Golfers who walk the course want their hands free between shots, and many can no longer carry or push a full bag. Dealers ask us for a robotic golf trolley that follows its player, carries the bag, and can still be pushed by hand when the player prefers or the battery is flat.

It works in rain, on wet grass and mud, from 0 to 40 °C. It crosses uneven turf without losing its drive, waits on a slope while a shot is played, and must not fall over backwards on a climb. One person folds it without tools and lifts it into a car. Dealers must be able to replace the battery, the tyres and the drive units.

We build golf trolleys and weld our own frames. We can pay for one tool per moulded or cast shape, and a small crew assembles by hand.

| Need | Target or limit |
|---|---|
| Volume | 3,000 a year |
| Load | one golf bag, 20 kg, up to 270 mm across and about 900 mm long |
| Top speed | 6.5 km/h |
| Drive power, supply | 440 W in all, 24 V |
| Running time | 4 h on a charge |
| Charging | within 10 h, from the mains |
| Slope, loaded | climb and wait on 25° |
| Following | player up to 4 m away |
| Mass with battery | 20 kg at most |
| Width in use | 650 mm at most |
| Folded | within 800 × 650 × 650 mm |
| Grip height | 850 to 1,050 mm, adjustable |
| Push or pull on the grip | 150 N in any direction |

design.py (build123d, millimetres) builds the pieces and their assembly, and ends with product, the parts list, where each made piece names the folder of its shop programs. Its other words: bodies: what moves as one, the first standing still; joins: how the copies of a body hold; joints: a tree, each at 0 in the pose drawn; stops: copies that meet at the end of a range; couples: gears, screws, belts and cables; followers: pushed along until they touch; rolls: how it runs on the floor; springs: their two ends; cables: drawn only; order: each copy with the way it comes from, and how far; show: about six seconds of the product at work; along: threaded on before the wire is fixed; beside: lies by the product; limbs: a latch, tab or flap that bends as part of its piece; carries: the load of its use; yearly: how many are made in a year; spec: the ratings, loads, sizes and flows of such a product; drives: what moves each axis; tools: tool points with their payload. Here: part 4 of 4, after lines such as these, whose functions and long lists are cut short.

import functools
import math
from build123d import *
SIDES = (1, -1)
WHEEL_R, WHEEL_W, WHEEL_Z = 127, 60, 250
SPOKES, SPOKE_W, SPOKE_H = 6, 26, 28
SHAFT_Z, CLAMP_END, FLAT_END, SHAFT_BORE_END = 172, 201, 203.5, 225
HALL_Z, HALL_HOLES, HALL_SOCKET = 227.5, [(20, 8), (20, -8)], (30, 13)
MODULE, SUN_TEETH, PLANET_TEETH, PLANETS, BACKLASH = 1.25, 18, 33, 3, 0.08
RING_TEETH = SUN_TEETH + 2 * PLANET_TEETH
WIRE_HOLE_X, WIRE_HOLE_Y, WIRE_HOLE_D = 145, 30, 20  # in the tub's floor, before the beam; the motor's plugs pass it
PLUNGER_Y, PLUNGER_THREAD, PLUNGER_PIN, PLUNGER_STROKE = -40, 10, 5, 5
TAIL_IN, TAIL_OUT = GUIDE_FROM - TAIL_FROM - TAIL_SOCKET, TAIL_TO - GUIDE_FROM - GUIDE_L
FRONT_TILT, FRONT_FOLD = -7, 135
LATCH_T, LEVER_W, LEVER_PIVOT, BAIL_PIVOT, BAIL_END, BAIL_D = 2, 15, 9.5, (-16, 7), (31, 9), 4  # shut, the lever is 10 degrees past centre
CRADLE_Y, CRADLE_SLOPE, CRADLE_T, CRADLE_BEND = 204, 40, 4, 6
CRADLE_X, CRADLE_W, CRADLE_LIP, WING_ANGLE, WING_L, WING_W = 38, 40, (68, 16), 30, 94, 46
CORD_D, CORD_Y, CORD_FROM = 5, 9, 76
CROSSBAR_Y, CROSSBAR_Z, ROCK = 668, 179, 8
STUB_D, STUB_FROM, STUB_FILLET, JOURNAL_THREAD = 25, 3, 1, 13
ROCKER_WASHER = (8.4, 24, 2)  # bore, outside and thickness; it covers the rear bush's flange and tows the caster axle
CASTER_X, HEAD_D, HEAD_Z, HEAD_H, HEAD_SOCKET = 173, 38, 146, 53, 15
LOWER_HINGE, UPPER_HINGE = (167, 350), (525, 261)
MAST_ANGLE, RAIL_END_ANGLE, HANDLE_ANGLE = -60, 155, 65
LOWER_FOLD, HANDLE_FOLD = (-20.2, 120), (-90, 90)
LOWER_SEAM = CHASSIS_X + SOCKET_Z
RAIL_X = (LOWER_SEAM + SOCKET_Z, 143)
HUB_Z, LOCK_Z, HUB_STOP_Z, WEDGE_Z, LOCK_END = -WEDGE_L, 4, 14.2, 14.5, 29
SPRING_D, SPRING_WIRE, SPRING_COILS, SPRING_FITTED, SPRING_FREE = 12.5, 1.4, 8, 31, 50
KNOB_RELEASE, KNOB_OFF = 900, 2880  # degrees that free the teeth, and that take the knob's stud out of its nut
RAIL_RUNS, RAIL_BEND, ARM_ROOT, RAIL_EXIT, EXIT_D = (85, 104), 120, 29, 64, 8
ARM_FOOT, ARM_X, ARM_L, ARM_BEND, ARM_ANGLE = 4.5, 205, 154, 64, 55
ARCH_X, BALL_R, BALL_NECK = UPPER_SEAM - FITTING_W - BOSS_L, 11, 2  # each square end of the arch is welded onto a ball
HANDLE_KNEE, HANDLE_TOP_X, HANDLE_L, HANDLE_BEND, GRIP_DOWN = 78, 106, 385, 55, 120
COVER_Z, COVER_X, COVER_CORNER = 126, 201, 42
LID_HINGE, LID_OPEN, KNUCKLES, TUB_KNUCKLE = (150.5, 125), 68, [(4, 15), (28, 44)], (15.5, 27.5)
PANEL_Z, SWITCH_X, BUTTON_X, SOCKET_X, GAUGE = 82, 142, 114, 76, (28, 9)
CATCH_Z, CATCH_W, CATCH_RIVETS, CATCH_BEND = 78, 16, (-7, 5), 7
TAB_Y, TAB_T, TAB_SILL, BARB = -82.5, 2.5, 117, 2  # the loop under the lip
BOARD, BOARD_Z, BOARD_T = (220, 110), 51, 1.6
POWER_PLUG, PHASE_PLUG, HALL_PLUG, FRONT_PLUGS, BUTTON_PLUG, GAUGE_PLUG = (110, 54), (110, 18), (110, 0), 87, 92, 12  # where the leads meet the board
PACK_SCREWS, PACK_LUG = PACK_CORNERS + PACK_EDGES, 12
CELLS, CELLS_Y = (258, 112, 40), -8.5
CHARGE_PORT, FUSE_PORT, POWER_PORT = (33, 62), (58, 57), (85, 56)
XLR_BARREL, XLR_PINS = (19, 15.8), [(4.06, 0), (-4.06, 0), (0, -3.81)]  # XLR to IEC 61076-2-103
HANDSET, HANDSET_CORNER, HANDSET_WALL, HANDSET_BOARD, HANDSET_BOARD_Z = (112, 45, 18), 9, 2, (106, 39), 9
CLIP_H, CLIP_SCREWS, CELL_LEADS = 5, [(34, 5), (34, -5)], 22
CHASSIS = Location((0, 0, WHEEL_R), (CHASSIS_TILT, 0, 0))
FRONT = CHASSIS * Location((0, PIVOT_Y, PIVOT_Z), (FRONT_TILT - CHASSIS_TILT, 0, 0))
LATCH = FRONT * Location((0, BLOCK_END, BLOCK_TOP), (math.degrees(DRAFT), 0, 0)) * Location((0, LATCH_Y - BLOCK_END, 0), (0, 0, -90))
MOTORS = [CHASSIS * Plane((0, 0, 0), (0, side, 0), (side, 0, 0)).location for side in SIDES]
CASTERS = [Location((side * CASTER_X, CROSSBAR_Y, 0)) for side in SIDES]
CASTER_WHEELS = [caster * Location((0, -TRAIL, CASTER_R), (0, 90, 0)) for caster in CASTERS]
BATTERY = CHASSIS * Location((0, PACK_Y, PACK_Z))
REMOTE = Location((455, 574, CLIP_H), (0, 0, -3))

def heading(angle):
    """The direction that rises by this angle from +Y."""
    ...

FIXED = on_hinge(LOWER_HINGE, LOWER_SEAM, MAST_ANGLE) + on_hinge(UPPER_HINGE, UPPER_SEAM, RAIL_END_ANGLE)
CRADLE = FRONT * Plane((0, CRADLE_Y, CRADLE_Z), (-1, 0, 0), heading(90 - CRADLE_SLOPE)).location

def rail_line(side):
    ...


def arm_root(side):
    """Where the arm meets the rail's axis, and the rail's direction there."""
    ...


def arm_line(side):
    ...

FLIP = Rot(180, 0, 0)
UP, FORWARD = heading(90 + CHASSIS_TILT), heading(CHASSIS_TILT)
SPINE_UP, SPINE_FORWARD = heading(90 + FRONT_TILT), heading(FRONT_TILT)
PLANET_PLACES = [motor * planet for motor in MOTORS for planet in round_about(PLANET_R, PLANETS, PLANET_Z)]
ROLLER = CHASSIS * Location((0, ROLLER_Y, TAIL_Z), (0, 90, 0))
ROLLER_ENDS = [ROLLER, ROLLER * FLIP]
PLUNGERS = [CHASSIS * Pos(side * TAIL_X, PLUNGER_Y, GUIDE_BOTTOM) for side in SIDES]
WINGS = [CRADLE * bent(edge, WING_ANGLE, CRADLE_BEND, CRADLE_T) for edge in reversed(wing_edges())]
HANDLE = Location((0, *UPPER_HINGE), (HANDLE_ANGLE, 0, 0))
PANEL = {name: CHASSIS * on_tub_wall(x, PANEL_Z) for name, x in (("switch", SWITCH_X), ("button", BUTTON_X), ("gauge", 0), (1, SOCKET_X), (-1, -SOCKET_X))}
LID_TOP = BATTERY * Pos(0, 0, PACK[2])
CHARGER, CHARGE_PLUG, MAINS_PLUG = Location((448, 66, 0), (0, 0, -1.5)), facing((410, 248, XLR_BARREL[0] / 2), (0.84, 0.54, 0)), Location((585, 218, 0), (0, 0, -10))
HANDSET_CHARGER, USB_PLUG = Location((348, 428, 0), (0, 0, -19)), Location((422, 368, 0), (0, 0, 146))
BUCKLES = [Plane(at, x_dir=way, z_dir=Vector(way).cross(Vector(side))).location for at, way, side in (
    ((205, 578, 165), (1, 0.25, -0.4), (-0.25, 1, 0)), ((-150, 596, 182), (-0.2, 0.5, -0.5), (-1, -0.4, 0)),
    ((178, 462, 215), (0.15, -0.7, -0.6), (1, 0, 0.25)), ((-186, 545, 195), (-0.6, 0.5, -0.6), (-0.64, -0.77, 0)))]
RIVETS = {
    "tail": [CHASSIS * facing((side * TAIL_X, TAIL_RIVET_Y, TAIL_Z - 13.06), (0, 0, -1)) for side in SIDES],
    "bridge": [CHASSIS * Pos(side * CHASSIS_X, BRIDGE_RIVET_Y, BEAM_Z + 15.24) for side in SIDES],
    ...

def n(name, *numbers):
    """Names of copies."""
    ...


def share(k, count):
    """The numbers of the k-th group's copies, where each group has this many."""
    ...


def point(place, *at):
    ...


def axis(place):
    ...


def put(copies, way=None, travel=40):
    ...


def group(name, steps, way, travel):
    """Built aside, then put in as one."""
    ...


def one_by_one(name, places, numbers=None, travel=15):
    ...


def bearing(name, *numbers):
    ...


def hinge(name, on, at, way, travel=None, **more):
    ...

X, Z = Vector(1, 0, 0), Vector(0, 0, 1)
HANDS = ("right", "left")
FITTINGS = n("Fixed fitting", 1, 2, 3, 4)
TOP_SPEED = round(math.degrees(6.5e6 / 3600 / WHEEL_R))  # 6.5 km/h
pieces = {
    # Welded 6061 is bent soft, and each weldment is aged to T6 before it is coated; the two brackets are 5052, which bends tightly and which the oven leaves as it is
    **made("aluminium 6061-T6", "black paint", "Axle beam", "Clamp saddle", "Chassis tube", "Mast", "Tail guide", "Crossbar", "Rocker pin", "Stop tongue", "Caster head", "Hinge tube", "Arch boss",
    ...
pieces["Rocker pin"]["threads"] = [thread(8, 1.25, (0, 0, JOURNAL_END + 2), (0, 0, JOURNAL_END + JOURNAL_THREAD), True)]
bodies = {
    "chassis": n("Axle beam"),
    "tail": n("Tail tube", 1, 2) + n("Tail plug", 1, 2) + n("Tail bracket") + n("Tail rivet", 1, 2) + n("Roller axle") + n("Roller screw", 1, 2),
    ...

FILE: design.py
joins = [
    ["Cradle-1", "Spine tube-1", "weld"], ["Cradle-1", "Spine tube-2", "weld"],  # all welds are TIG
    ["Front bush-1", "Rocker bracket-1", "press"], ["Rocker bush-1", "Rocker bracket-1", "press"], ["Rocker pin-1", "Crossbar-1", "weld"],
    ["Stop tongue-1", "Rocker pin-1", "weld"], ["Vent membrane-1", "Tub-1", "glue"], ["Radio window-1", "Cover-1", "glue"], ["Housing seal-1", "Tub-1", "glue"], ["Grip-1", "Handle-1", "press"],
    ["Main switch-1", "Tub-1", "press"], ["Charge gauge-1", "Tub-1", "press"],  # both snap in on barbs of their own
    ["Power plug-1", "Power socket-1", "press"],  # held by its sprung contacts, and each sensor plug by its coupling nut
    *[[f"Tub nut-{k}", piece, "stake"] for k, piece in enumerate(("Axle beam-1", "Axle beam-1", "Chassis tube-1", "Chassis tube-2"), 1)],
    *[[strap, piece, "tie"] for strap in n("Battery strap", 1, 2) for piece in ("Deck-1", "Battery lid-1")],
    ["Handset transducer-1", "Handset board-1", "solder"],
    ["Handset cell-1", "Handset bottom-1", "glue"],  # on pull-tab tape, so that it can be changed
]
KNOBS_OPEN = [{f"knob {k}": KNOB_RELEASE for k in pair} for pair in ((1, 2), (3, 4))]
PLUNGERS_OUT = {f"{hand} plunger": PLUNGER_STROKE for hand in HANDS}
LATCH_OPEN = {"latch lever": 100, "latch bail": 125}
joints = [
    {"name": "tail", "type": "slide", "on": "chassis", "moves": "tail", "at": point(ROLLER), "axis": list(-FORWARD), "range": [-TAIL_IN, TAIL_OUT], "after": PLUNGERS_OUT, "holds_by": ["Plunger pin-1", "Tail tube-1"]},
    hinge("roller", "tail", point(ROLLER), X),
    hinge("cover", "chassis", point(CHASSIS, 0, *LID_HINGE), -X, (0, LID_OPEN), after={"catch": CATCH_BEND}, holds_by="hand"),
    hinge("front fold", "chassis", point(FRONT), -X, (0, FRONT_FOLD), after=LATCH_OPEN, lifted=True, holds_by=["Latch bail-1", "Latch keeper-1"]),
    hinge("latch lever", "front fold", point(LATCH, 0, 0, LEVER_PIVOT), X, (0, 100), holds_by="hand"),
    hinge("latch bail", "latch lever", point(LATCH, BAIL_PIVOT[0], 0, BAIL_PIVOT[1]), -X, (0, 125), holds_by="hand"),
    hinge("axle rock", "front fold", (0, CROSSBAR_Y, CROSSBAR_Z), (0, 1, 0), (-ROCK, ROCK), lifted=True, holds_by="load"),
    hinge("lower fold", "chassis", (0, *LOWER_HINGE), X, LOWER_FOLD, after=KNOBS_OPEN[0], holds_by=["Lock ring-1", "Lock hub-1"]),
    hinge("handle fold", "lower fold", (0, *UPPER_HINGE), X, HANDLE_FOLD, after={**KNOBS_OPEN[0], **KNOBS_OPEN[1], "lower fold": LOWER_FOLD[1]}, holds_by=["Lock ring-3", "Lock hub-3"]),  # both folds lock every 15 degrees
]
stops = [
    {"joint": "tail", "at": -TAIL_IN, "between": ["Tail bracket-1", "Tail guide-1"]}, {"joint": "tail", "at": TAIL_OUT, "between": ["Tail plug-1", "Tail guide-1"]},
    {"joint": "front fold", "at": 0, "between": ["Spine block-1", "Bridge block-1"]},
    {"joint": "axle rock", "at": ROCK, "between": ["Stop tongue-1", "Rock stop-2"]}, {"joint": "axle rock", "at": -ROCK, "between": ["Stop tongue-1", "Rock stop-1"]},
    {"joint": "lower fold", "at": LOWER_FOLD[0], "between": ["Arch-1", "Spine tube-1"]}, {"joint": "lower fold", "at": LOWER_FOLD[1], "between": ["Swing fitting-1", "Lock hub-1"]},
    *[{"joint": "handle fold", "at": end, "between": ["Swing fitting-3", "Lock hub-3"]} for end in HANDLE_FOLD],
]
followers = [{"joint": "latch bail", "between": ["Latch bail-1", "Latch keeper-1"], "pushed": True}]
couples, drives, springs = [], [], []

for k, hand in enumerate(HANDS, 1):
    wheel, rotor, swivel, caster = (f"{hand} {name}" for name in ("wheel", "rotor", "swivel", "caster"))
    bodies[wheel] = [f"{name}-{k}" for name in ("Hub shell", "Ring gear", "Hub cover", "Hub gasket", "Shaft seal", "Shell bearing outer", "Cover bearing outer", "Rim", "Tyre")]
    bodies[wheel] += n("Hub screw", *share(k, SPOKES)) + n("Wheel screw", *share(k, SPOKES))
    bodies[rotor] = n("Sun gear", k) + n("Rotor bell", k) + n("Magnet ring", k) + n("Rotor bearing outer", *share(k, 2))
    bodies[swivel] = [f"{name}-{k}" for name in ("Fork", "Stem bolt", "Swivel collar", "Stem sleeve", "Stem nut", "Caster axle", "Axle nut", "Wheel sleeve")]
    bodies[swivel] += [copy for name in ("Stem bearing inner", "Caster bearing inner", "Wheel spacer") for copy in n(name, *share(k, 2))]
    bodies[caster] = n("Caster hub", k) + n("Caster tyre", k) + n("Caster bearing outer", *share(k, 2))
    bodies[f"{hand} plunger"] = n("Plunger pin", k)
    centre = point(MOTORS[k - 1], 0, 0, WHEEL_Z)
    joints += [hinge(wheel, "chassis", centre, -X), hinge(rotor, "chassis", centre, -X), hinge(swivel, "axle rock", point(CASTERS[k - 1], 0, 0, HEAD_Z), Z), hinge(caster, swivel, point(CASTER_WHEELS[k - 1]), -X),
               {"name": f"{hand} plunger", "type": "slide", "on": "chassis", "moves": f"{hand} plunger", "at": point(PLUNGERS[k - 1]), "axis": list(-UP), "range": [0, PLUNGER_STROKE],
                "holds_by": [f"Plunger pin-{k}", f"Plunger body-{k}"]}]  # sprung in; a twist of its knob keeps it out
    drives.append({"joint": wheel, "by": [f"Stator-{k}", f"Magnet ring-{k}"], "rated": 14, "peak": 22, "speed": TOP_SPEED, "brake": False})
    for p in share(k, PLANETS):
        bodies[f"planet {p}"] = n("Planet", p) + n("Planet bearing outer", p)
        joints.append(hinge(f"planet {p}", "chassis", point(PLANET_PLACES[p - 1]), -X))
        couples.append({"follows": f"planet {p}", "drive": wheel, "ratio": RING_TEETH / PLANET_TEETH, "between": [f"Planet-{p}", f"Ring gear-{k}"]})
        joins += [[f"Planet-{p}", f"Planet bearing outer-{p}", "overmould"], [f"Planet bearing inner-{p}", f"Planet pin-{p}", "press"], [f"Planet pin-{p}", f"Planet carrier-{k}", "press"]]
    couples.append({"follows": rotor, "drive": f"planet {p}", "ratio": -PLANET_TEETH / SUN_TEETH, "between": [f"Sun gear-{k}", f"Planet-{p}"]})
    joins += [[f"{a}-{k}", f"{b}-{k}", how] for a, b, how in (
        ("Stator", "Motor shaft", "press"), ("Magnet ring", "Rotor bell", "glue"), ("Sun gear", "Rotor bell", "press"), ("Ring gear", "Hub shell", "press"), ("Tyre", "Rim", "overmould"),
        ("Shell bearing outer", "Hub shell", "press"), ("Cover bearing outer", "Hub cover", "press"), ("Planet carrier", "Motor shaft", "press"),
        ("Shaft seal", "Hub cover", "press"), ("Lead potting", "Motor shaft", "glue"), ("Clamp cap", "Motor shaft", "clamp"), ("Mast", "Chassis tube", "weld"), ("Tail plug", "Tail tube", "press"), ("Spine plug", "Spine tube", "press"),
        ("Caster cap", "Caster head", "snap"), ("Caster tyre", "Caster hub", "overmould"), ("Transducer", "Sensor head", "glue"), ("Sensor plug", "Sensor socket", "press"))]
    joins += [[f"{a}-{k}", f"{b}-1", how] for a, b, how in (
        ("Clamp saddle", "Axle beam", "weld"), ("Chassis tube", "Axle beam", "weld"), ("Tail guide", "Axle beam", "weld"), ("Roller end", "Roller", "glue"),
        ("Spine tube", "Rocker bracket", "weld"), ("Caster head", "Crossbar", "weld"), ("Arch boss", "Arch", "weld"), ("Sensor head", f"Sensor arm {hand}", "glue"),
        ("Cover pin", "Cover", "press"), ("Cell pad", "Cells", "glue"))]
    joins.append([f"Sensor arm {hand}-1", f"Rail {hand}-1", "weld"])
    joins += [[tube_copy, socket, "glue"] for tube_copy, socket in (  # each tube is bonded in its socket as well as riveted, so that the frame has no slack
        (f"Chassis tube-{k}", "Bridge block-1"), (f"Spine tube-{k}", "Spine block-1"), (f"Tail tube-{k}", "Tail bracket-1"), (f"Mast-{k}", FITTINGS[k - 1]),
        (f"Rail {hand}-1", f"Swing fitting-{k}"), (f"Rail {hand}-1", FITTINGS[k + 1]), ("Handle-1", f"Swing fitting-{k + 2}"))]
    joins += [[f"Catch rivet-{k}", piece, "stake"] for piece in ("Tub-1", "Cover catch-1")]
    for rivet_number in share(k, 2):  # each blind rivet is upset inside the tube
        joins += [[f"Fitting rivet-{rivet_number}", f"Mast-{k}", "stake"], [f"Fitting rivet-{rivet_number + 4}", f"Rail {hand}-1", "stake"],
                  [f"Swing rivet-{rivet_number}", f"Rail {hand}-1", "stake"], [f"Swing rivet-{rivet_number + 4}", "Handle-1", "stake"]]
    for b in share(k, 2):
        joins += [[f"Rotor bearing outer-{b}", f"Sun gear-{k}", "press"], [f"Rotor bearing inner-{b}", f"Motor shaft-{k}", "glue"],  # slid on with retaining compound
                  [f"Stem bearing outer-{b}", f"Caster head-{k}", "press"], [f"Caster bearing outer-{b}", f"Caster hub-{k}", "press"]]

for k, (place, base, swinging) in enumerate(zip(FIXED, ("chassis",) * 2 + ("lower fold",) * 2, ("lower fold",) * 2 + ("handle fold",) * 2), 1):
    bodies[f"knob {k}"], bodies[f"lock {k}"] = n("Knob", k) + n("Hinge bolt", k) + n("Knob cap", k), n("Lock ring", k)
    joints += [{"name": f"knob {k}", "type": "screw", "on": base, "moves": f"knob {k}", "at": point(place), "axis": list(axis(place)), "pitch": 1.25, "range": [0, KNOB_OFF], "comes_out": True},
               {"name": f"lock {k}", "type": "slide", "on": swinging, "moves": f"lock {k}", "at": point(place), "axis": list(axis(place)), "range": [0, 3.5]}]
    followers.append({"joint": f"lock {k}", "between": [f"Lock ring-{k}", f"Knob-{k}"], "toward": 1})
    springs.append({"copy": f"Release spring-{k}", "from": [base, point(place, 0, 0, HUB_Z)], "to": [f"lock {k}", point(place, 0, 0, HUB_Z + SPRING_FITTED)]})
    joins += [[f"Hinge bolt-{k}", f"Knob-{k}", "press"], [f"Knob cap-{k}", f"Knob-{k}", "glue"], [f"Cross pin-{k}", FITTINGS[k - 1], "press"], [f"Knob nut-{k}", FITTINGS[k - 1], "press"],
              [f"Lock hub-{k}", FITTINGS[k - 1], "press"], [f"Cross pin-{k}", "Hinge tube-1" if k < 3 else f"Arch boss-{k - 2}", "press"]]


def motor_steps(k):
    out, three, six = axis(MOTORS[k - 1]), share(k, PLANETS), share(k, SPOKES)
    rotor = [put(n("Sun gear", k)), *[put(bearing("Rotor bearing", b), -out, 15) for b in reversed(share(k, 2))], put(n("Rotor bell", k), -out, 25), put(n("Magnet ring", k), -out, 35)]
    gears = [put(n("Planet carrier", k)), put(n("Planet pin", *three), -out, 20)]
    for p in three:
        gears += group(f"planet set {p}", [put(bearing("Planet bearing", p)), put(n("Planet", p), -out, 12)], -out, 15)  # moulded on in the tool
    shell = [put(n("Hub shell", k)), put(bearing("Shell bearing", k), -out, 70), put(n("Ring gear", k), -out, 55)]
    cover = [put(n("Hub cover", k)), put(n("Shaft seal", k), out, 30), put(bearing("Cover bearing", k), out, 20), put(n("Hub gasket", k), out, 10)]
    return [put(n("Motor shaft", k)), put(n("Stator key", k), UP, 15), put(n("Stator", k), out, 65), put(n("Hall board", k), -out, 60), put(n("Hall screw", *share(k, 2)), -out, 60),
            {"put": n("Lead potting", k), "in_place": "poured"},
            *group(f"rotor {k}", rotor, out, 65), *group(f"gears {k}", gears, out, 30), *group(f"shell {k}", shell, out, 70), *group(f"hub cover {k}", cover, -out, 60),
            put(n("Hub screw", *six), -out, 20), *group(f"wheel {k}", [put(n("Rim", k)), {"put": n("Tyre", k), "in_place": "poured"}], out, 75), put(n("Wheel screw", *six), out, 45)]


def caster_steps(k):
    low, high = share(k, 2)
    wheel = [put(n("Caster hub", k)), {"put": n("Caster tyre", k), "in_place": "poured"}, put(bearing("Caster bearing", low), -X, 15), put(n("Wheel sleeve", k), X, 30), put(bearing("Caster bearing", high), X, 15)]
    return [put(bearing("Stem bearing", low), -Z, 15), put(n("Stem sleeve", k), Z, 50), put(bearing("Stem bearing", high), Z, 15),
            *group(f"fork {k}", [put(n("Fork", k)), put(n("Stem bolt", k), -Z, 160), put(n("Swivel collar", k), Z, 75)], -Z, 75), put(n("Stem nut", k), Z, 15),
            put(n("Caster cap", k), Z, 20), *group(f"caster {k}", wheel, -Z, 85), put(n("Wheel spacer", low, high), -Z, 70), put(n("Caster axle", k), X, 65), put(n("Axle nut", k), -X, 15)]


def fitting_steps(k):
    """A fixed fitting takes its nut, goes on the cross member and is pinned."""
    place = FIXED[k - 1]
    return [*group(f"fitting {k}", [put([FITTINGS[k - 1]]), put(n("Knob nut", k), -axis(place), 30)], axis(place), 35), put(n("Cross pin", k), Plane(place).y_dir, 36)]


def lock_steps(k):
    out = axis(FIXED[k - 1])
    return [put(n("Lock hub", k), out, 20), put(n("Seam washer", k), out, 20), put(n("Swing fitting", k), out, 20), put(n("Release spring", k), out, 50), put(n("Lock ring", k), out, 40),
            *group(f"knob set {k}", [put(n("Knob", k)), put(n("Hinge bolt", k), out, 85), put(n("Knob cap", k), out, 30)], out, 65)]


tail = [put(n("Tail bracket")), put(n("Tail tube", 1, 2), FORWARD, 30), *one_by_one("Tail rivet", RIVETS["tail"]),
        *group("roller set", [put(n("Roller")), put(n("Roller end", 1), X, 12), put(n("Roller end", 2), -X, 12), put(n("Roller axle"), X, 125)], -FORWARD, 35), *one_by_one("Roller screw", ROLLER_ENDS)]
caster_axle = [put(n("Crossbar")), put(n("Rocker pin"), (0, -1, 0), 20), put(n("Stop tongue"), (0, -1, 0), 90), put(n("Caster head", 1), X, 15), put(n("Caster head", 2), -X, 15), *caster_steps(1), *caster_steps(2)]
front = [put(n("Rocker bracket")), put(n("Spine tube", 1), X, 30), put(n("Spine tube", 2), -X, 30), put(n("Cradle"), SPINE_UP, 30), put(n("Spine block"), -SPINE_FORWARD, 55),
         *one_by_one("Spine rivet", RIVETS["spine"]), put(n("Spine plug", 1, 2), SPINE_UP, 15), *one_by_one("Cord clip", [wing * FLIP for wing in WINGS]), *one_by_one("Clip rivet", RIVETS["clip"]),
         put(n("Front bush"), (0, 1, 0), 14), put(n("Rocker bush"), (0, -1, 0), 10), put(n("Rock stop", 1, 2), (0, 1, 0), 10), put(n("Stop screw", 1, 2), (0, 1, 0), 35),
         put(n("Stop nut", 1, 2), (0, -1, 0), 13), *group("caster axle", caster_axle, (0, 1, 0), 110),
         put(n("Rocker washer"), (0, -1, 0), 14), put(n("Rocker nut"), (0, -1, 0), JOURNAL_THREAD - ROCKER_WASHER[2] + 0.2)]
latch = [put(n("Latch base") + n("Latch lever") + n("Latch bail")), put(n("Latch pad"), SPINE_UP, 10), put(n("Pad screw"), -SPINE_UP, 25)]
upper = [put(n("Arch")), put(n("Arch boss", 1), X, 20), put(n("Arch boss", 2), -X, 20), *fitting_steps(3), *fitting_steps(4)]
for k, hand in enumerate(HANDS, 1):
    sensor = [put(n("Sensor head", k)), put(n("Transducer", k), heading(ARM_ANGLE), 20)]
    upper += group(f"{hand} rail", [put([f"Rail {hand}-1"]), put([f"Sensor arm {hand}-1"], X * SIDES[k - 1], 20), put(n("Rail grommet", k), -X * SIDES[k - 1], 10),
                                    *group(f"sensor {k}", sensor, heading(ARM_ANGLE), 20)], heading(RAIL_END_ANGLE), 45)
upper += one_by_one("Fitting rivet", RIVETS["fixed"], range(5, 9))
battery_lid = [put(n("Battery lid")), put(n("Strap handle") + n("Strap cap", 1, 2), UP, 10), put(n("Strap washer", 1, 2), -UP, 20), put(n("Strap screw", 1, 2), -UP, 25), put(n("Charge socket"), -UP, 25),
               put(n("Charge socket screw", 1, 2) + n("Fuse holder") + n("Power socket"), UP, 40), put(n("Panel nut", 4) + n("Socket screw", 1, 2), -UP, 40)]
battery = [put(n("Battery tray")), put(n("Cells"), UP, 45), put(n("Cell pad", 1, 2), UP, 10), *group("battery lid", battery_lid, UP, 25), put(n("Battery screw", *share(1, len(PACK_SCREWS))), UP, 30)]
tub = [put(n("Tub")), put(n("Vent membrane"), UP, 10), put(n("Cover catch"), -FORWARD, 20), *one_by_one("Catch rivet", RIVETS["catch"]),
       put(n("Main switch") + n("Pairing button") + n("Charge gauge") + n("Sensor socket", 1, 2), axis(PANEL["gauge"]), 35), put(n("Panel nut", 1, 2, 3), -axis(PANEL["gauge"]), 15), put(n("Housing seal"), UP, 10)]
handset = [put(n("Handset bottom")), put(n("Belt clip"), -Z, 10), put(n("Clip screw", 1, 2) + n("Handset cell"), Z, 20),
           *group("handset circuit", [put(n("Handset board")), put(n("Handset transducer"), Z, 10)], Z, 15), put(n("Keypad"), Z, 15), put(n("Handset top"), Z, 15), put(n("Handset screw", 1, 2, 3, 4), -Z, 20)]
CHARGERS = n("Charger") + n("Charge plug") + n("Mains plug") + n("Handset charger") + n("USB plug")

order = [
    put(n("Axle beam")), put(n("Clamp saddle", 1), X, 20), put(n("Clamp saddle", 2), -X, 20), put(n("Tail guide", 1, 2), -UP, 20), put(n("Chassis tube", 1, 2), FORWARD, 20), put(n("Mast", 1, 2), UP, 30),
    put(n("Tub nut", 1, 2, 3, 4), UP, 15),
    *group("right motor", motor_steps(1), X, 35), *group("left motor", motor_steps(2), -X, 35), put(n("Clamp cap", 1, 2), -UP, 20), put(n("Clamp screw", *range(1, 9)), -UP, 35),
    *group("tub set", tub, UP, 30), put(n("Tub washer", 1, 2, 3, 4), UP, 10), put(n("Tub screw", 1, 2, 3, 4), UP, 25),
    *group("tail set", tail, -FORWARD, 170), put(n("Tail plug", 1, 2), FORWARD, 15), *[put(n("Plunger body", k) + n("Plunger pin", k), -UP, 20) for k in (1, 2)],
    put(n("Bridge block"), FORWARD, 35), *one_by_one("Bridge rivet", RIVETS["bridge"]), put(n("Latch keeper"), UP, 15), *one_by_one("Keeper rivet", RIVETS["keeper"]),
    *group("front frame", front, FORWARD, 40), put(n("Pivot bolt"), X, 105), put(n("Pivot nut"), -X, 20),
    {"group": "latch", "steps": latch}, {"put": ["@latch"], "path": [list(-SPINE_FORWARD * 4.2), list(SPINE_UP * 30)]}, *one_by_one("Latch rivet", RIVETS["latch"]),
    put(n("Grommet", 1, 2), UP, 15), put(n("Sensor plug", 1, 2), axis(PANEL["gauge"]), 15),
    put(n("Controller board"), UP, 90), put(n("Board screw", *range(1, 7)), UP, 20), put(n("Deck"), UP, 60), put(n("Deck screw", 1, 2, 3, 4), UP, 20),
    *group("battery", battery, UP, 55), {"put": n("Battery strap", 1, 2), "in_place": "tied"}, put(n("Power plug"), UP, 15),
    *group("cover set", [put(n("Cover")), put(n("Radio window"), UP, 20)], UP, 45), put(n("Cover pin", 1), X, 45), put(n("Cover pin", 2), -X, 45),
    *group("lower hinge", [put(n("Hinge tube")), *fitting_steps(1), *fitting_steps(2)], -heading(MAST_ANGLE), 45), *one_by_one("Fitting rivet", RIVETS["fixed"], range(1, 5)), *lock_steps(1), *lock_steps(2),
    *group("upper frame", upper, heading(0), 45), *one_by_one("Swing rivet", RIVETS["swing"], range(1, 5)), *lock_steps(3), *lock_steps(4),
    *group("handle set", [put(n("Handle")), {"put": n("Grip"), "along": "Handle-1"}], heading(HANDLE_ANGLE), 45), *one_by_one("Swing rivet", RIVETS["swing"], range(5, 9)),
    {"put": n("Buckle plug", 1, 2) + n("Buckle socket", 1, 2), "in_place": "threaded"}, *group("handset", handset, Z, 30), put(CHARGERS, Z, 40),
]

# Supply: 25.9 V from the cells, 40 A through their protection board and the fuse, by the XT60 plug and the main switch to the controller (4 mm2 leads); both motors at their peak take 34 A.
# Two step-down converters on the controller make 12 V (0.2 A) for gate and transducer drivers, and 5 V (0.5 A) for Hall sensors, buzzer and the 3.3 V (0.2 A) of processor, amplifiers and radio.
# The XLR socket charges the cells at 29.4 V, 1.8 A, through a 5 A fuse on their protection board.
# Each motor (11 A, 17 A peak): one three-phase bridge, three 1.5 mm2 PTFE leads and a five-core Hall lead through its hollow shaft. Its plugs go through the tub's floor.
# Each transducer: one driver and echo amplifier, by a two-core lead through arm and rail to its GX12 plug. Button and gauge: two wires each.
# The bridges are the brakes: at the handset's stop key, on loss of its signal and on a low battery they stay on, stop the wheels and hold them.
# Downhill they charge the cells up to 29.4 V; above that they short the phases, and the windings take the heat. The main switch cuts the drives, and frees the wheels for pushing.


def run(body, place, *corners, start=None, end=None):
    """Points of a cable on one body; it passes each in the direction halfway between the way from the one before and the way to the one after."""
    points = [Vector(point(place, *corner)) for corner in corners]
    ways = [(points[min(k + 1, len(points) - 1)] - at).normalized() + (at - points[max(k - 1, 0)]).normalized() if 0 < k < len(points) - 1 else None for k, at in enumerate(points)]
    turn = lambda way: Vector(point(place, *way)) - place.position
    ways[0], ways[-1] = turn(start) if start else points[1] - points[0], turn(end) if end else points[-1] - points[-2]
    return [[body, list(at), list(way.normalized())] for at, way in zip(points, ways)]


def cable(d, colour, *runs):
    return {"d": d, "finish": f"{colour} rubber", "through": [step for steps in runs for step in steps]}


def sided(side, *corners):
    return [(side * x, y, z) for x, y, z in corners]


HERE, BOARD_TOP = Location(), BOARD_Z + BOARD_T
cables = []
for k, side in enumerate(SIDES, 1):
    # In the shaft the four leads lie two by two; each starts at a coil or at the Hall board. They are laced to the stator, and run in a braided sleeve
    for colour, (a, b), source, plug in (("yellow", (-1.2, -1.2), [(-5, 30, 228), (-3, 22, 226.9)], PHASE_PLUG[1] - side * 3.5), ("white", (1.2, -1.2), [(5, 30, 228), (3, 22, 226.9)], PHASE_PLUG[1]),
                                         ("blue", (-1.2, 1.2), [(-15, 27, 228), (-8, 22, 225.4)], PHASE_PLUG[1] + side * 3.5), ("black", (1.2, 1.2), [(*HALL_SOCKET, 224.4), (28, 19, 224.4), (21, 22, 224.5), (10, 21, 224.6)], None)):
        rise, y, x = 225.75 - b, side * a, WIRE_HOLE_X
        motor = run("chassis", MOTORS[k - 1], *source, (a, 13, rise), (a, b + 7, rise), (a, b + 2, rise - 2), (a, b, rise - 7), (a, b, rise - 12), (a, b, SHAFT_Z + 5), (a, b, SHAFT_Z))
        onward = [(x - 14, plug + 2, 58), (PHASE_PLUG[0] + 8, plug, BOARD_TOP + 2.6), (PHASE_PLUG[0], plug, BOARD_TOP + 2.6)] if plug else [(x - 4, 18, 62), (x - 11, 4, 60), (HALL_PLUG[0] + 12, HALL_PLUG[1], BOARD_TOP + 2.6), (*HALL_PLUG, BOARD_TOP + 2.6)]
        under = [(SHAFT_Z - 8, y, b), (x + 10 - y, 4 + y, b), (x + 3 - y, 17 + b / 2, 3 + b), (x - y, WIRE_HOLE_Y - 3 - b, 15)]
        box = run("chassis", CHASSIS, *sided(side, *under, *[(x - y, WIRE_HOLE_Y - b, z) for z in (30, 38, 46)], (x - y - 2, WIRE_HOLE_Y - b - 1.5, 54), *onward))
        cables.append(cable(2.1, colour, motor, box))
    # The sensor lead passes behind and over the lower fold, so that unfolding slackens it; it is threaded bare from its grommet to the arm's tip, in a braided sleeve
    root, along = arm_root(side)
    corner, tip, exit_y, rail_x = arm_line(side)[1], arm_line(side)[2], LOWER_HINGE[0] + RAIL_EXIT, side * RAIL_X[0]
    out, knee = X * side, rail_line(side)[1]
    over = [(side * x, LOWER_HINGE[0] + y, LOWER_HINGE[1] + z) for x, y, z in ((LOWER_SEAM - 2, 30, 19), (LOWER_SEAM - 6, 48, 8), (LOWER_SEAM - 3, RAIL_EXIT - 3, 1), (RAIL_X[0] - 13, RAIL_EXIT, 0), (RAIL_X[0] - 6, RAIL_EXIT, 0))]
    inside = [*over, (rail_x + side * 3, exit_y + 10, LOWER_HINGE[1]), knee + along * 10 - out * 2, root + out * 2 - along * 3, root + out * 13, root + out * 22,
              corner - out * ARM_BEND, corner + (heading(ARM_ANGLE) - out) * ARM_BEND * (1 - math.sqrt(0.5)), corner + heading(ARM_ANGLE) * ARM_BEND, tip - heading(ARM_ANGLE) * 12]
    loop = run("chassis", PANEL[side], (0, 0, 27), (0, 0, 34)) + run("chassis", HERE, *sided(side, (76, 186, 236), (75, 178, 275), (74, 154, 318), (LOWER_SEAM, 146, 352)), start=(0, 0.4, 1), end=(0, 0, 1))
    cables.append(cable(3, "black", loop, run("lower fold", HERE, *[tuple(at) for at in inside], start=(0, 1, -0.35))))
    # Bag cords: one on each wing of the cradle and one round each boss of the arch, each through half a buckle.
    wing, buckle = WINGS[k - 1], BUCKLES[k - 1]
    ends = [run("front fold", wing, (CORD_FROM + 2, y, -CORD_D / 2), (WING_L, y, -CORD_D / 2), (WING_L + 6, y, -CORD_D / 2)) for y in (CORD_Y, -CORD_Y)]
    back = [[body, at, [-v for v in way]] for body, at, way in reversed(ends[1])]
    cables.append(cable(CORD_D, "black", ends[0], run("front fold", buckle, (-16, 29, 0), (0, 13, 0), (0, -13, 0), (-16, -29, 0), start=(1, 0, 0), end=(-1, 0, 0)), back))
    groove, buckle, r = Pos(side * (ARCH_X + 2.65 + CORD_D / 2), *UPPER_HINGE), BUCKLES[k + 1], 12.5 + CORD_D / 2
    top = [(0, side * r * math.cos(math.radians(a)), r * math.sin(math.radians(a))) for a in (90, 45, 0)]
    cables.append(cable(CORD_D, "black", run("lower fold", groove, *top, (0, side * r, -14), start=(0, side, 0)), run("lower fold", buckle, (-16, 29, 0), (0, 13, 0), (0, -13, 0), (-16, -29, 0), start=(1, 0, 0), end=(-1, 0, 0)),
                        run("lower fold", groove, (0, -side * r, -14), *[(x, -y, z) for x, y, z in reversed(top)], end=(0, side, 0))))

for name, depth, plug in (("button", 12, BUTTON_PLUG), ("gauge", 10, GAUGE_PLUG), (1, 10, SOCKET_X), (-1, 10, -SOCKET_X)):
    for colour, side in (("red", 1), ("black", -1)):
        tag, pin = PANEL[name].position.X + 2.7 * side, plug + 1.25 * side
        cables.append(cable(1.3, colour, run("chassis", PANEL[name], (2.7 * side, 0, -depth), (2.7 * side, 0, -depth - 3)),
                            run("chassis", CHASSIS, ((pin + 2 * tag) / 3, 108, 73), ((2 * pin + tag) / 3, 103, 61), (pin, 94, BOARD_TOP + 2.6), (pin, FRONT_PLUGS, BOARD_TOP + 2.6))))

(port_x, port_y), (fuse_x, fuse_y), (charge_x, charge_y), guard = POWER_PORT, FUSE_PORT, CHARGE_PORT, CELLS_Y + 35
cables += [
    cable(4, "red", run("chassis", BATTERY, (72, guard, 35.5), (72, 42, 35.5), (70, 53, 30), (69, 63, 20), (62, 68, 10), (fuse_x - 6, 64, 6), (fuse_x - 3, fuse_y + 1, 12), (fuse_x - 3, fuse_y, 18))),
    cable(4, "red", run("chassis", BATTERY, (fuse_x + 3, fuse_y, 18), (fuse_x + 6, fuse_y - 1, 9), (fuse_x + 15, fuse_y - 2, 7), (port_x - 5, port_y, 14), (port_x - 4, port_y, 28), (port_x - 4, port_y, 43), start=(0, 0, -1))),
    cable(4, "black", run("chassis", BATTERY, (104, guard, 35.5), (104, 42, 35.5), (104, 53, 30), (99, port_y + 2, 23), (port_x + 6, port_y + 1, 27), (port_x + 4, port_y, 43), end=(0, 0, 1))),
    *[cable(1.8, colour, run("chassis", BATTERY, (x, guard, 35), (x, 44, 35), (x + 1, 51, 30), (x + 1, 54, 20), ((x + pin) / 2, 59, 15), (pin, charge_y, 21), (pin, charge_y, 29.5), end=(0, 0, 1)))
      for colour, x, pin in (("red", charge_x + 16, charge_x + XLR_PINS[0][0]), ("black", charge_x + 12, charge_x + XLR_PINS[1][0]))],
    cable(4, "red", run("chassis", LID_TOP, (port_x + 8, port_y + 4, 8), (port_x + 45, port_y + 4, 7)),
          run("chassis", CHASSIS, (152, 78, 138), (162, 70, 120), (161, 68, 102), (155, 80, 91), (SWITCH_X + 10, 98, 89)), run("chassis", PANEL["switch"], (10, -5.5, -26), (10, -5.5, -24))),
    cable(4, "red", run("chassis", PANEL["switch"], (10, 5.5, -24), (10, 5.5, -28)), run("chassis", CHASSIS, (153, 90, 76), (152, 72, 69), (144, POWER_PLUG[1], 66), (POWER_PLUG[0] + 14, POWER_PLUG[1] - 3.6, BOARD_TOP + 4), (POWER_PLUG[0], POWER_PLUG[1] - 3.6, BOARD_TOP + 4))),
    cable(4, "black", run("chassis", LID_TOP, (port_x + 8, port_y - 4, 8), (port_x + 45, port_y - 4, 7)),
          run("chassis", CHASSIS, (152, 66, 138), (163, 56, 115), (165, 50, 80), (158, POWER_PLUG[1] + 1, 60), (POWER_PLUG[0] + 28, POWER_PLUG[1] + 3.6, BOARD_TOP + 4), (POWER_PLUG[0], POWER_PLUG[1] + 3.6, BOARD_TOP + 4))),
    *[cable(1, colour, run("chassis", REMOTE, (17, y, 4.5), (19, y, 4.5), (21.2, y, 5.8), (CELL_LEADS, y, HANDSET_BOARD_Z), end=(0, 0, 1))) for colour, y in (("red", 2), ("black", -2))],
    cable(4, "black", run("chassis", CHARGER, (-98, 0, 18), (-104, 0, 17)), run("chassis", HERE, (328, 88, 8), (334, 140, 2), (350, 195, 2), (372, 238, 2), (398, 222, 2), (380, 190, 6.5), (345, 178, 6.5), (338, 215, 6.5), (375, 226, 10)), run("chassis", CHARGE_PLUG, (0, 0, -8), (0, 0, 0))),
    cable(6, "black", run("chassis", CHARGER, (120, -4, 14), (126, -4, 14)), run("chassis", HERE, (598, 84, 6), (588, 145, 3), (552, 200, 3), (578, 238, 21), (610, 205, 12), (580, 150, 10), (556, 104, 3), (578, 84, 20), (596, 120, 16), (580, 180, 16)), run("chassis", MAINS_PLUG, (0, -8, 8), (0, 0, 8))),
    cable(2.5, "black", run("chassis", HANDSET_CHARGER, (82, -13, 12), (88, -13, 11)),
          run("chassis", HERE, (468, 358, 2), (505, 352, 1.3), (556, 396, 1.3), (590, 404, 1.3), (594, 376, 1.3), (555, 372, 4.2), (505, 370, 4.2), (484, 392, 1.3), (500, 404, 1.3), (522, 376, 7.2), (505, 332, 4.2), (462, 340, 1.3)), run("chassis", USB_PLUG, (-8, 0, 3.5), (0, 0, 3.5))),
]

product = {
    "name": "Follow-me golf trolley",
    "yearly": 3000,
    "pieces": pieces, "bodies": bodies, "joins": joins, "joints": joints, "stops": stops, "couples": couples, "followers": followers, "springs": springs, "drives": drives,
    "limbs": [{"name": "catch", "of": "Cover catch-1", "box": [[-CATCH_W, TAB_Y - 15, CATCH_Z + 17], [CATCH_W, TAB_Y + 5, COVER_Z]], "at": point(CHASSIS, 0, TAB_Y - 1.1, CATCH_Z + 17), "axis": [1, 0, 0], "range": [0, CATCH_BEND]}],
    "rolls": {"along": [0, 1, 0], "wheels": [["right wheel", "Tyre-1"], ["left wheel", "Tyre-2"], ["right caster", "Caster tyre-1"], ["left caster", "Caster tyre-2"]]},
    "tools": [{"on": "Cradle-1", "at": point(CRADLE, 0, 0, CRADLE_T), "payload_kg": 20}],
    "carries": [{"on": ["Cradle-1"], "newtons": 200}],  # unfolded, the arch takes about a third of the bag
    "beside": CHARGERS + n("Belt clip"),
    "cables": cables,
    "order": order,
    "show": [
        {"move": {**KNOBS_OPEN[0], **KNOBS_OPEN[1], **PLUNGERS_OUT}, "seconds": 0.6},
        {"move": {"lower fold": LOWER_FOLD[1], "handle fold": -45, "tail": TAIL_OUT}, "seconds": 1.6},
        {"move": dict.fromkeys([*KNOBS_OPEN[0], *KNOBS_OPEN[1], *PLUNGERS_OUT], 0), "seconds": 0.6},
        {"move": {"roll": 600}, "seconds": 1.6},
        {"move": {"right swivel": 180, "left swivel": 180}, "seconds": 0.6},
        {"move": {"roll": -200}, "seconds": 1.6},
    ],
    "spec": {"grams": 17700, "volts": 24, "watts": 440, "run_hours": 4,
             "loads": [{"on": "Grip-1", "newtons": 150, "way": list(heading(HANDLE_ANGLE - 90)), "at": point(HANDLE, 0, HANDLE_L, 0)}]},
}
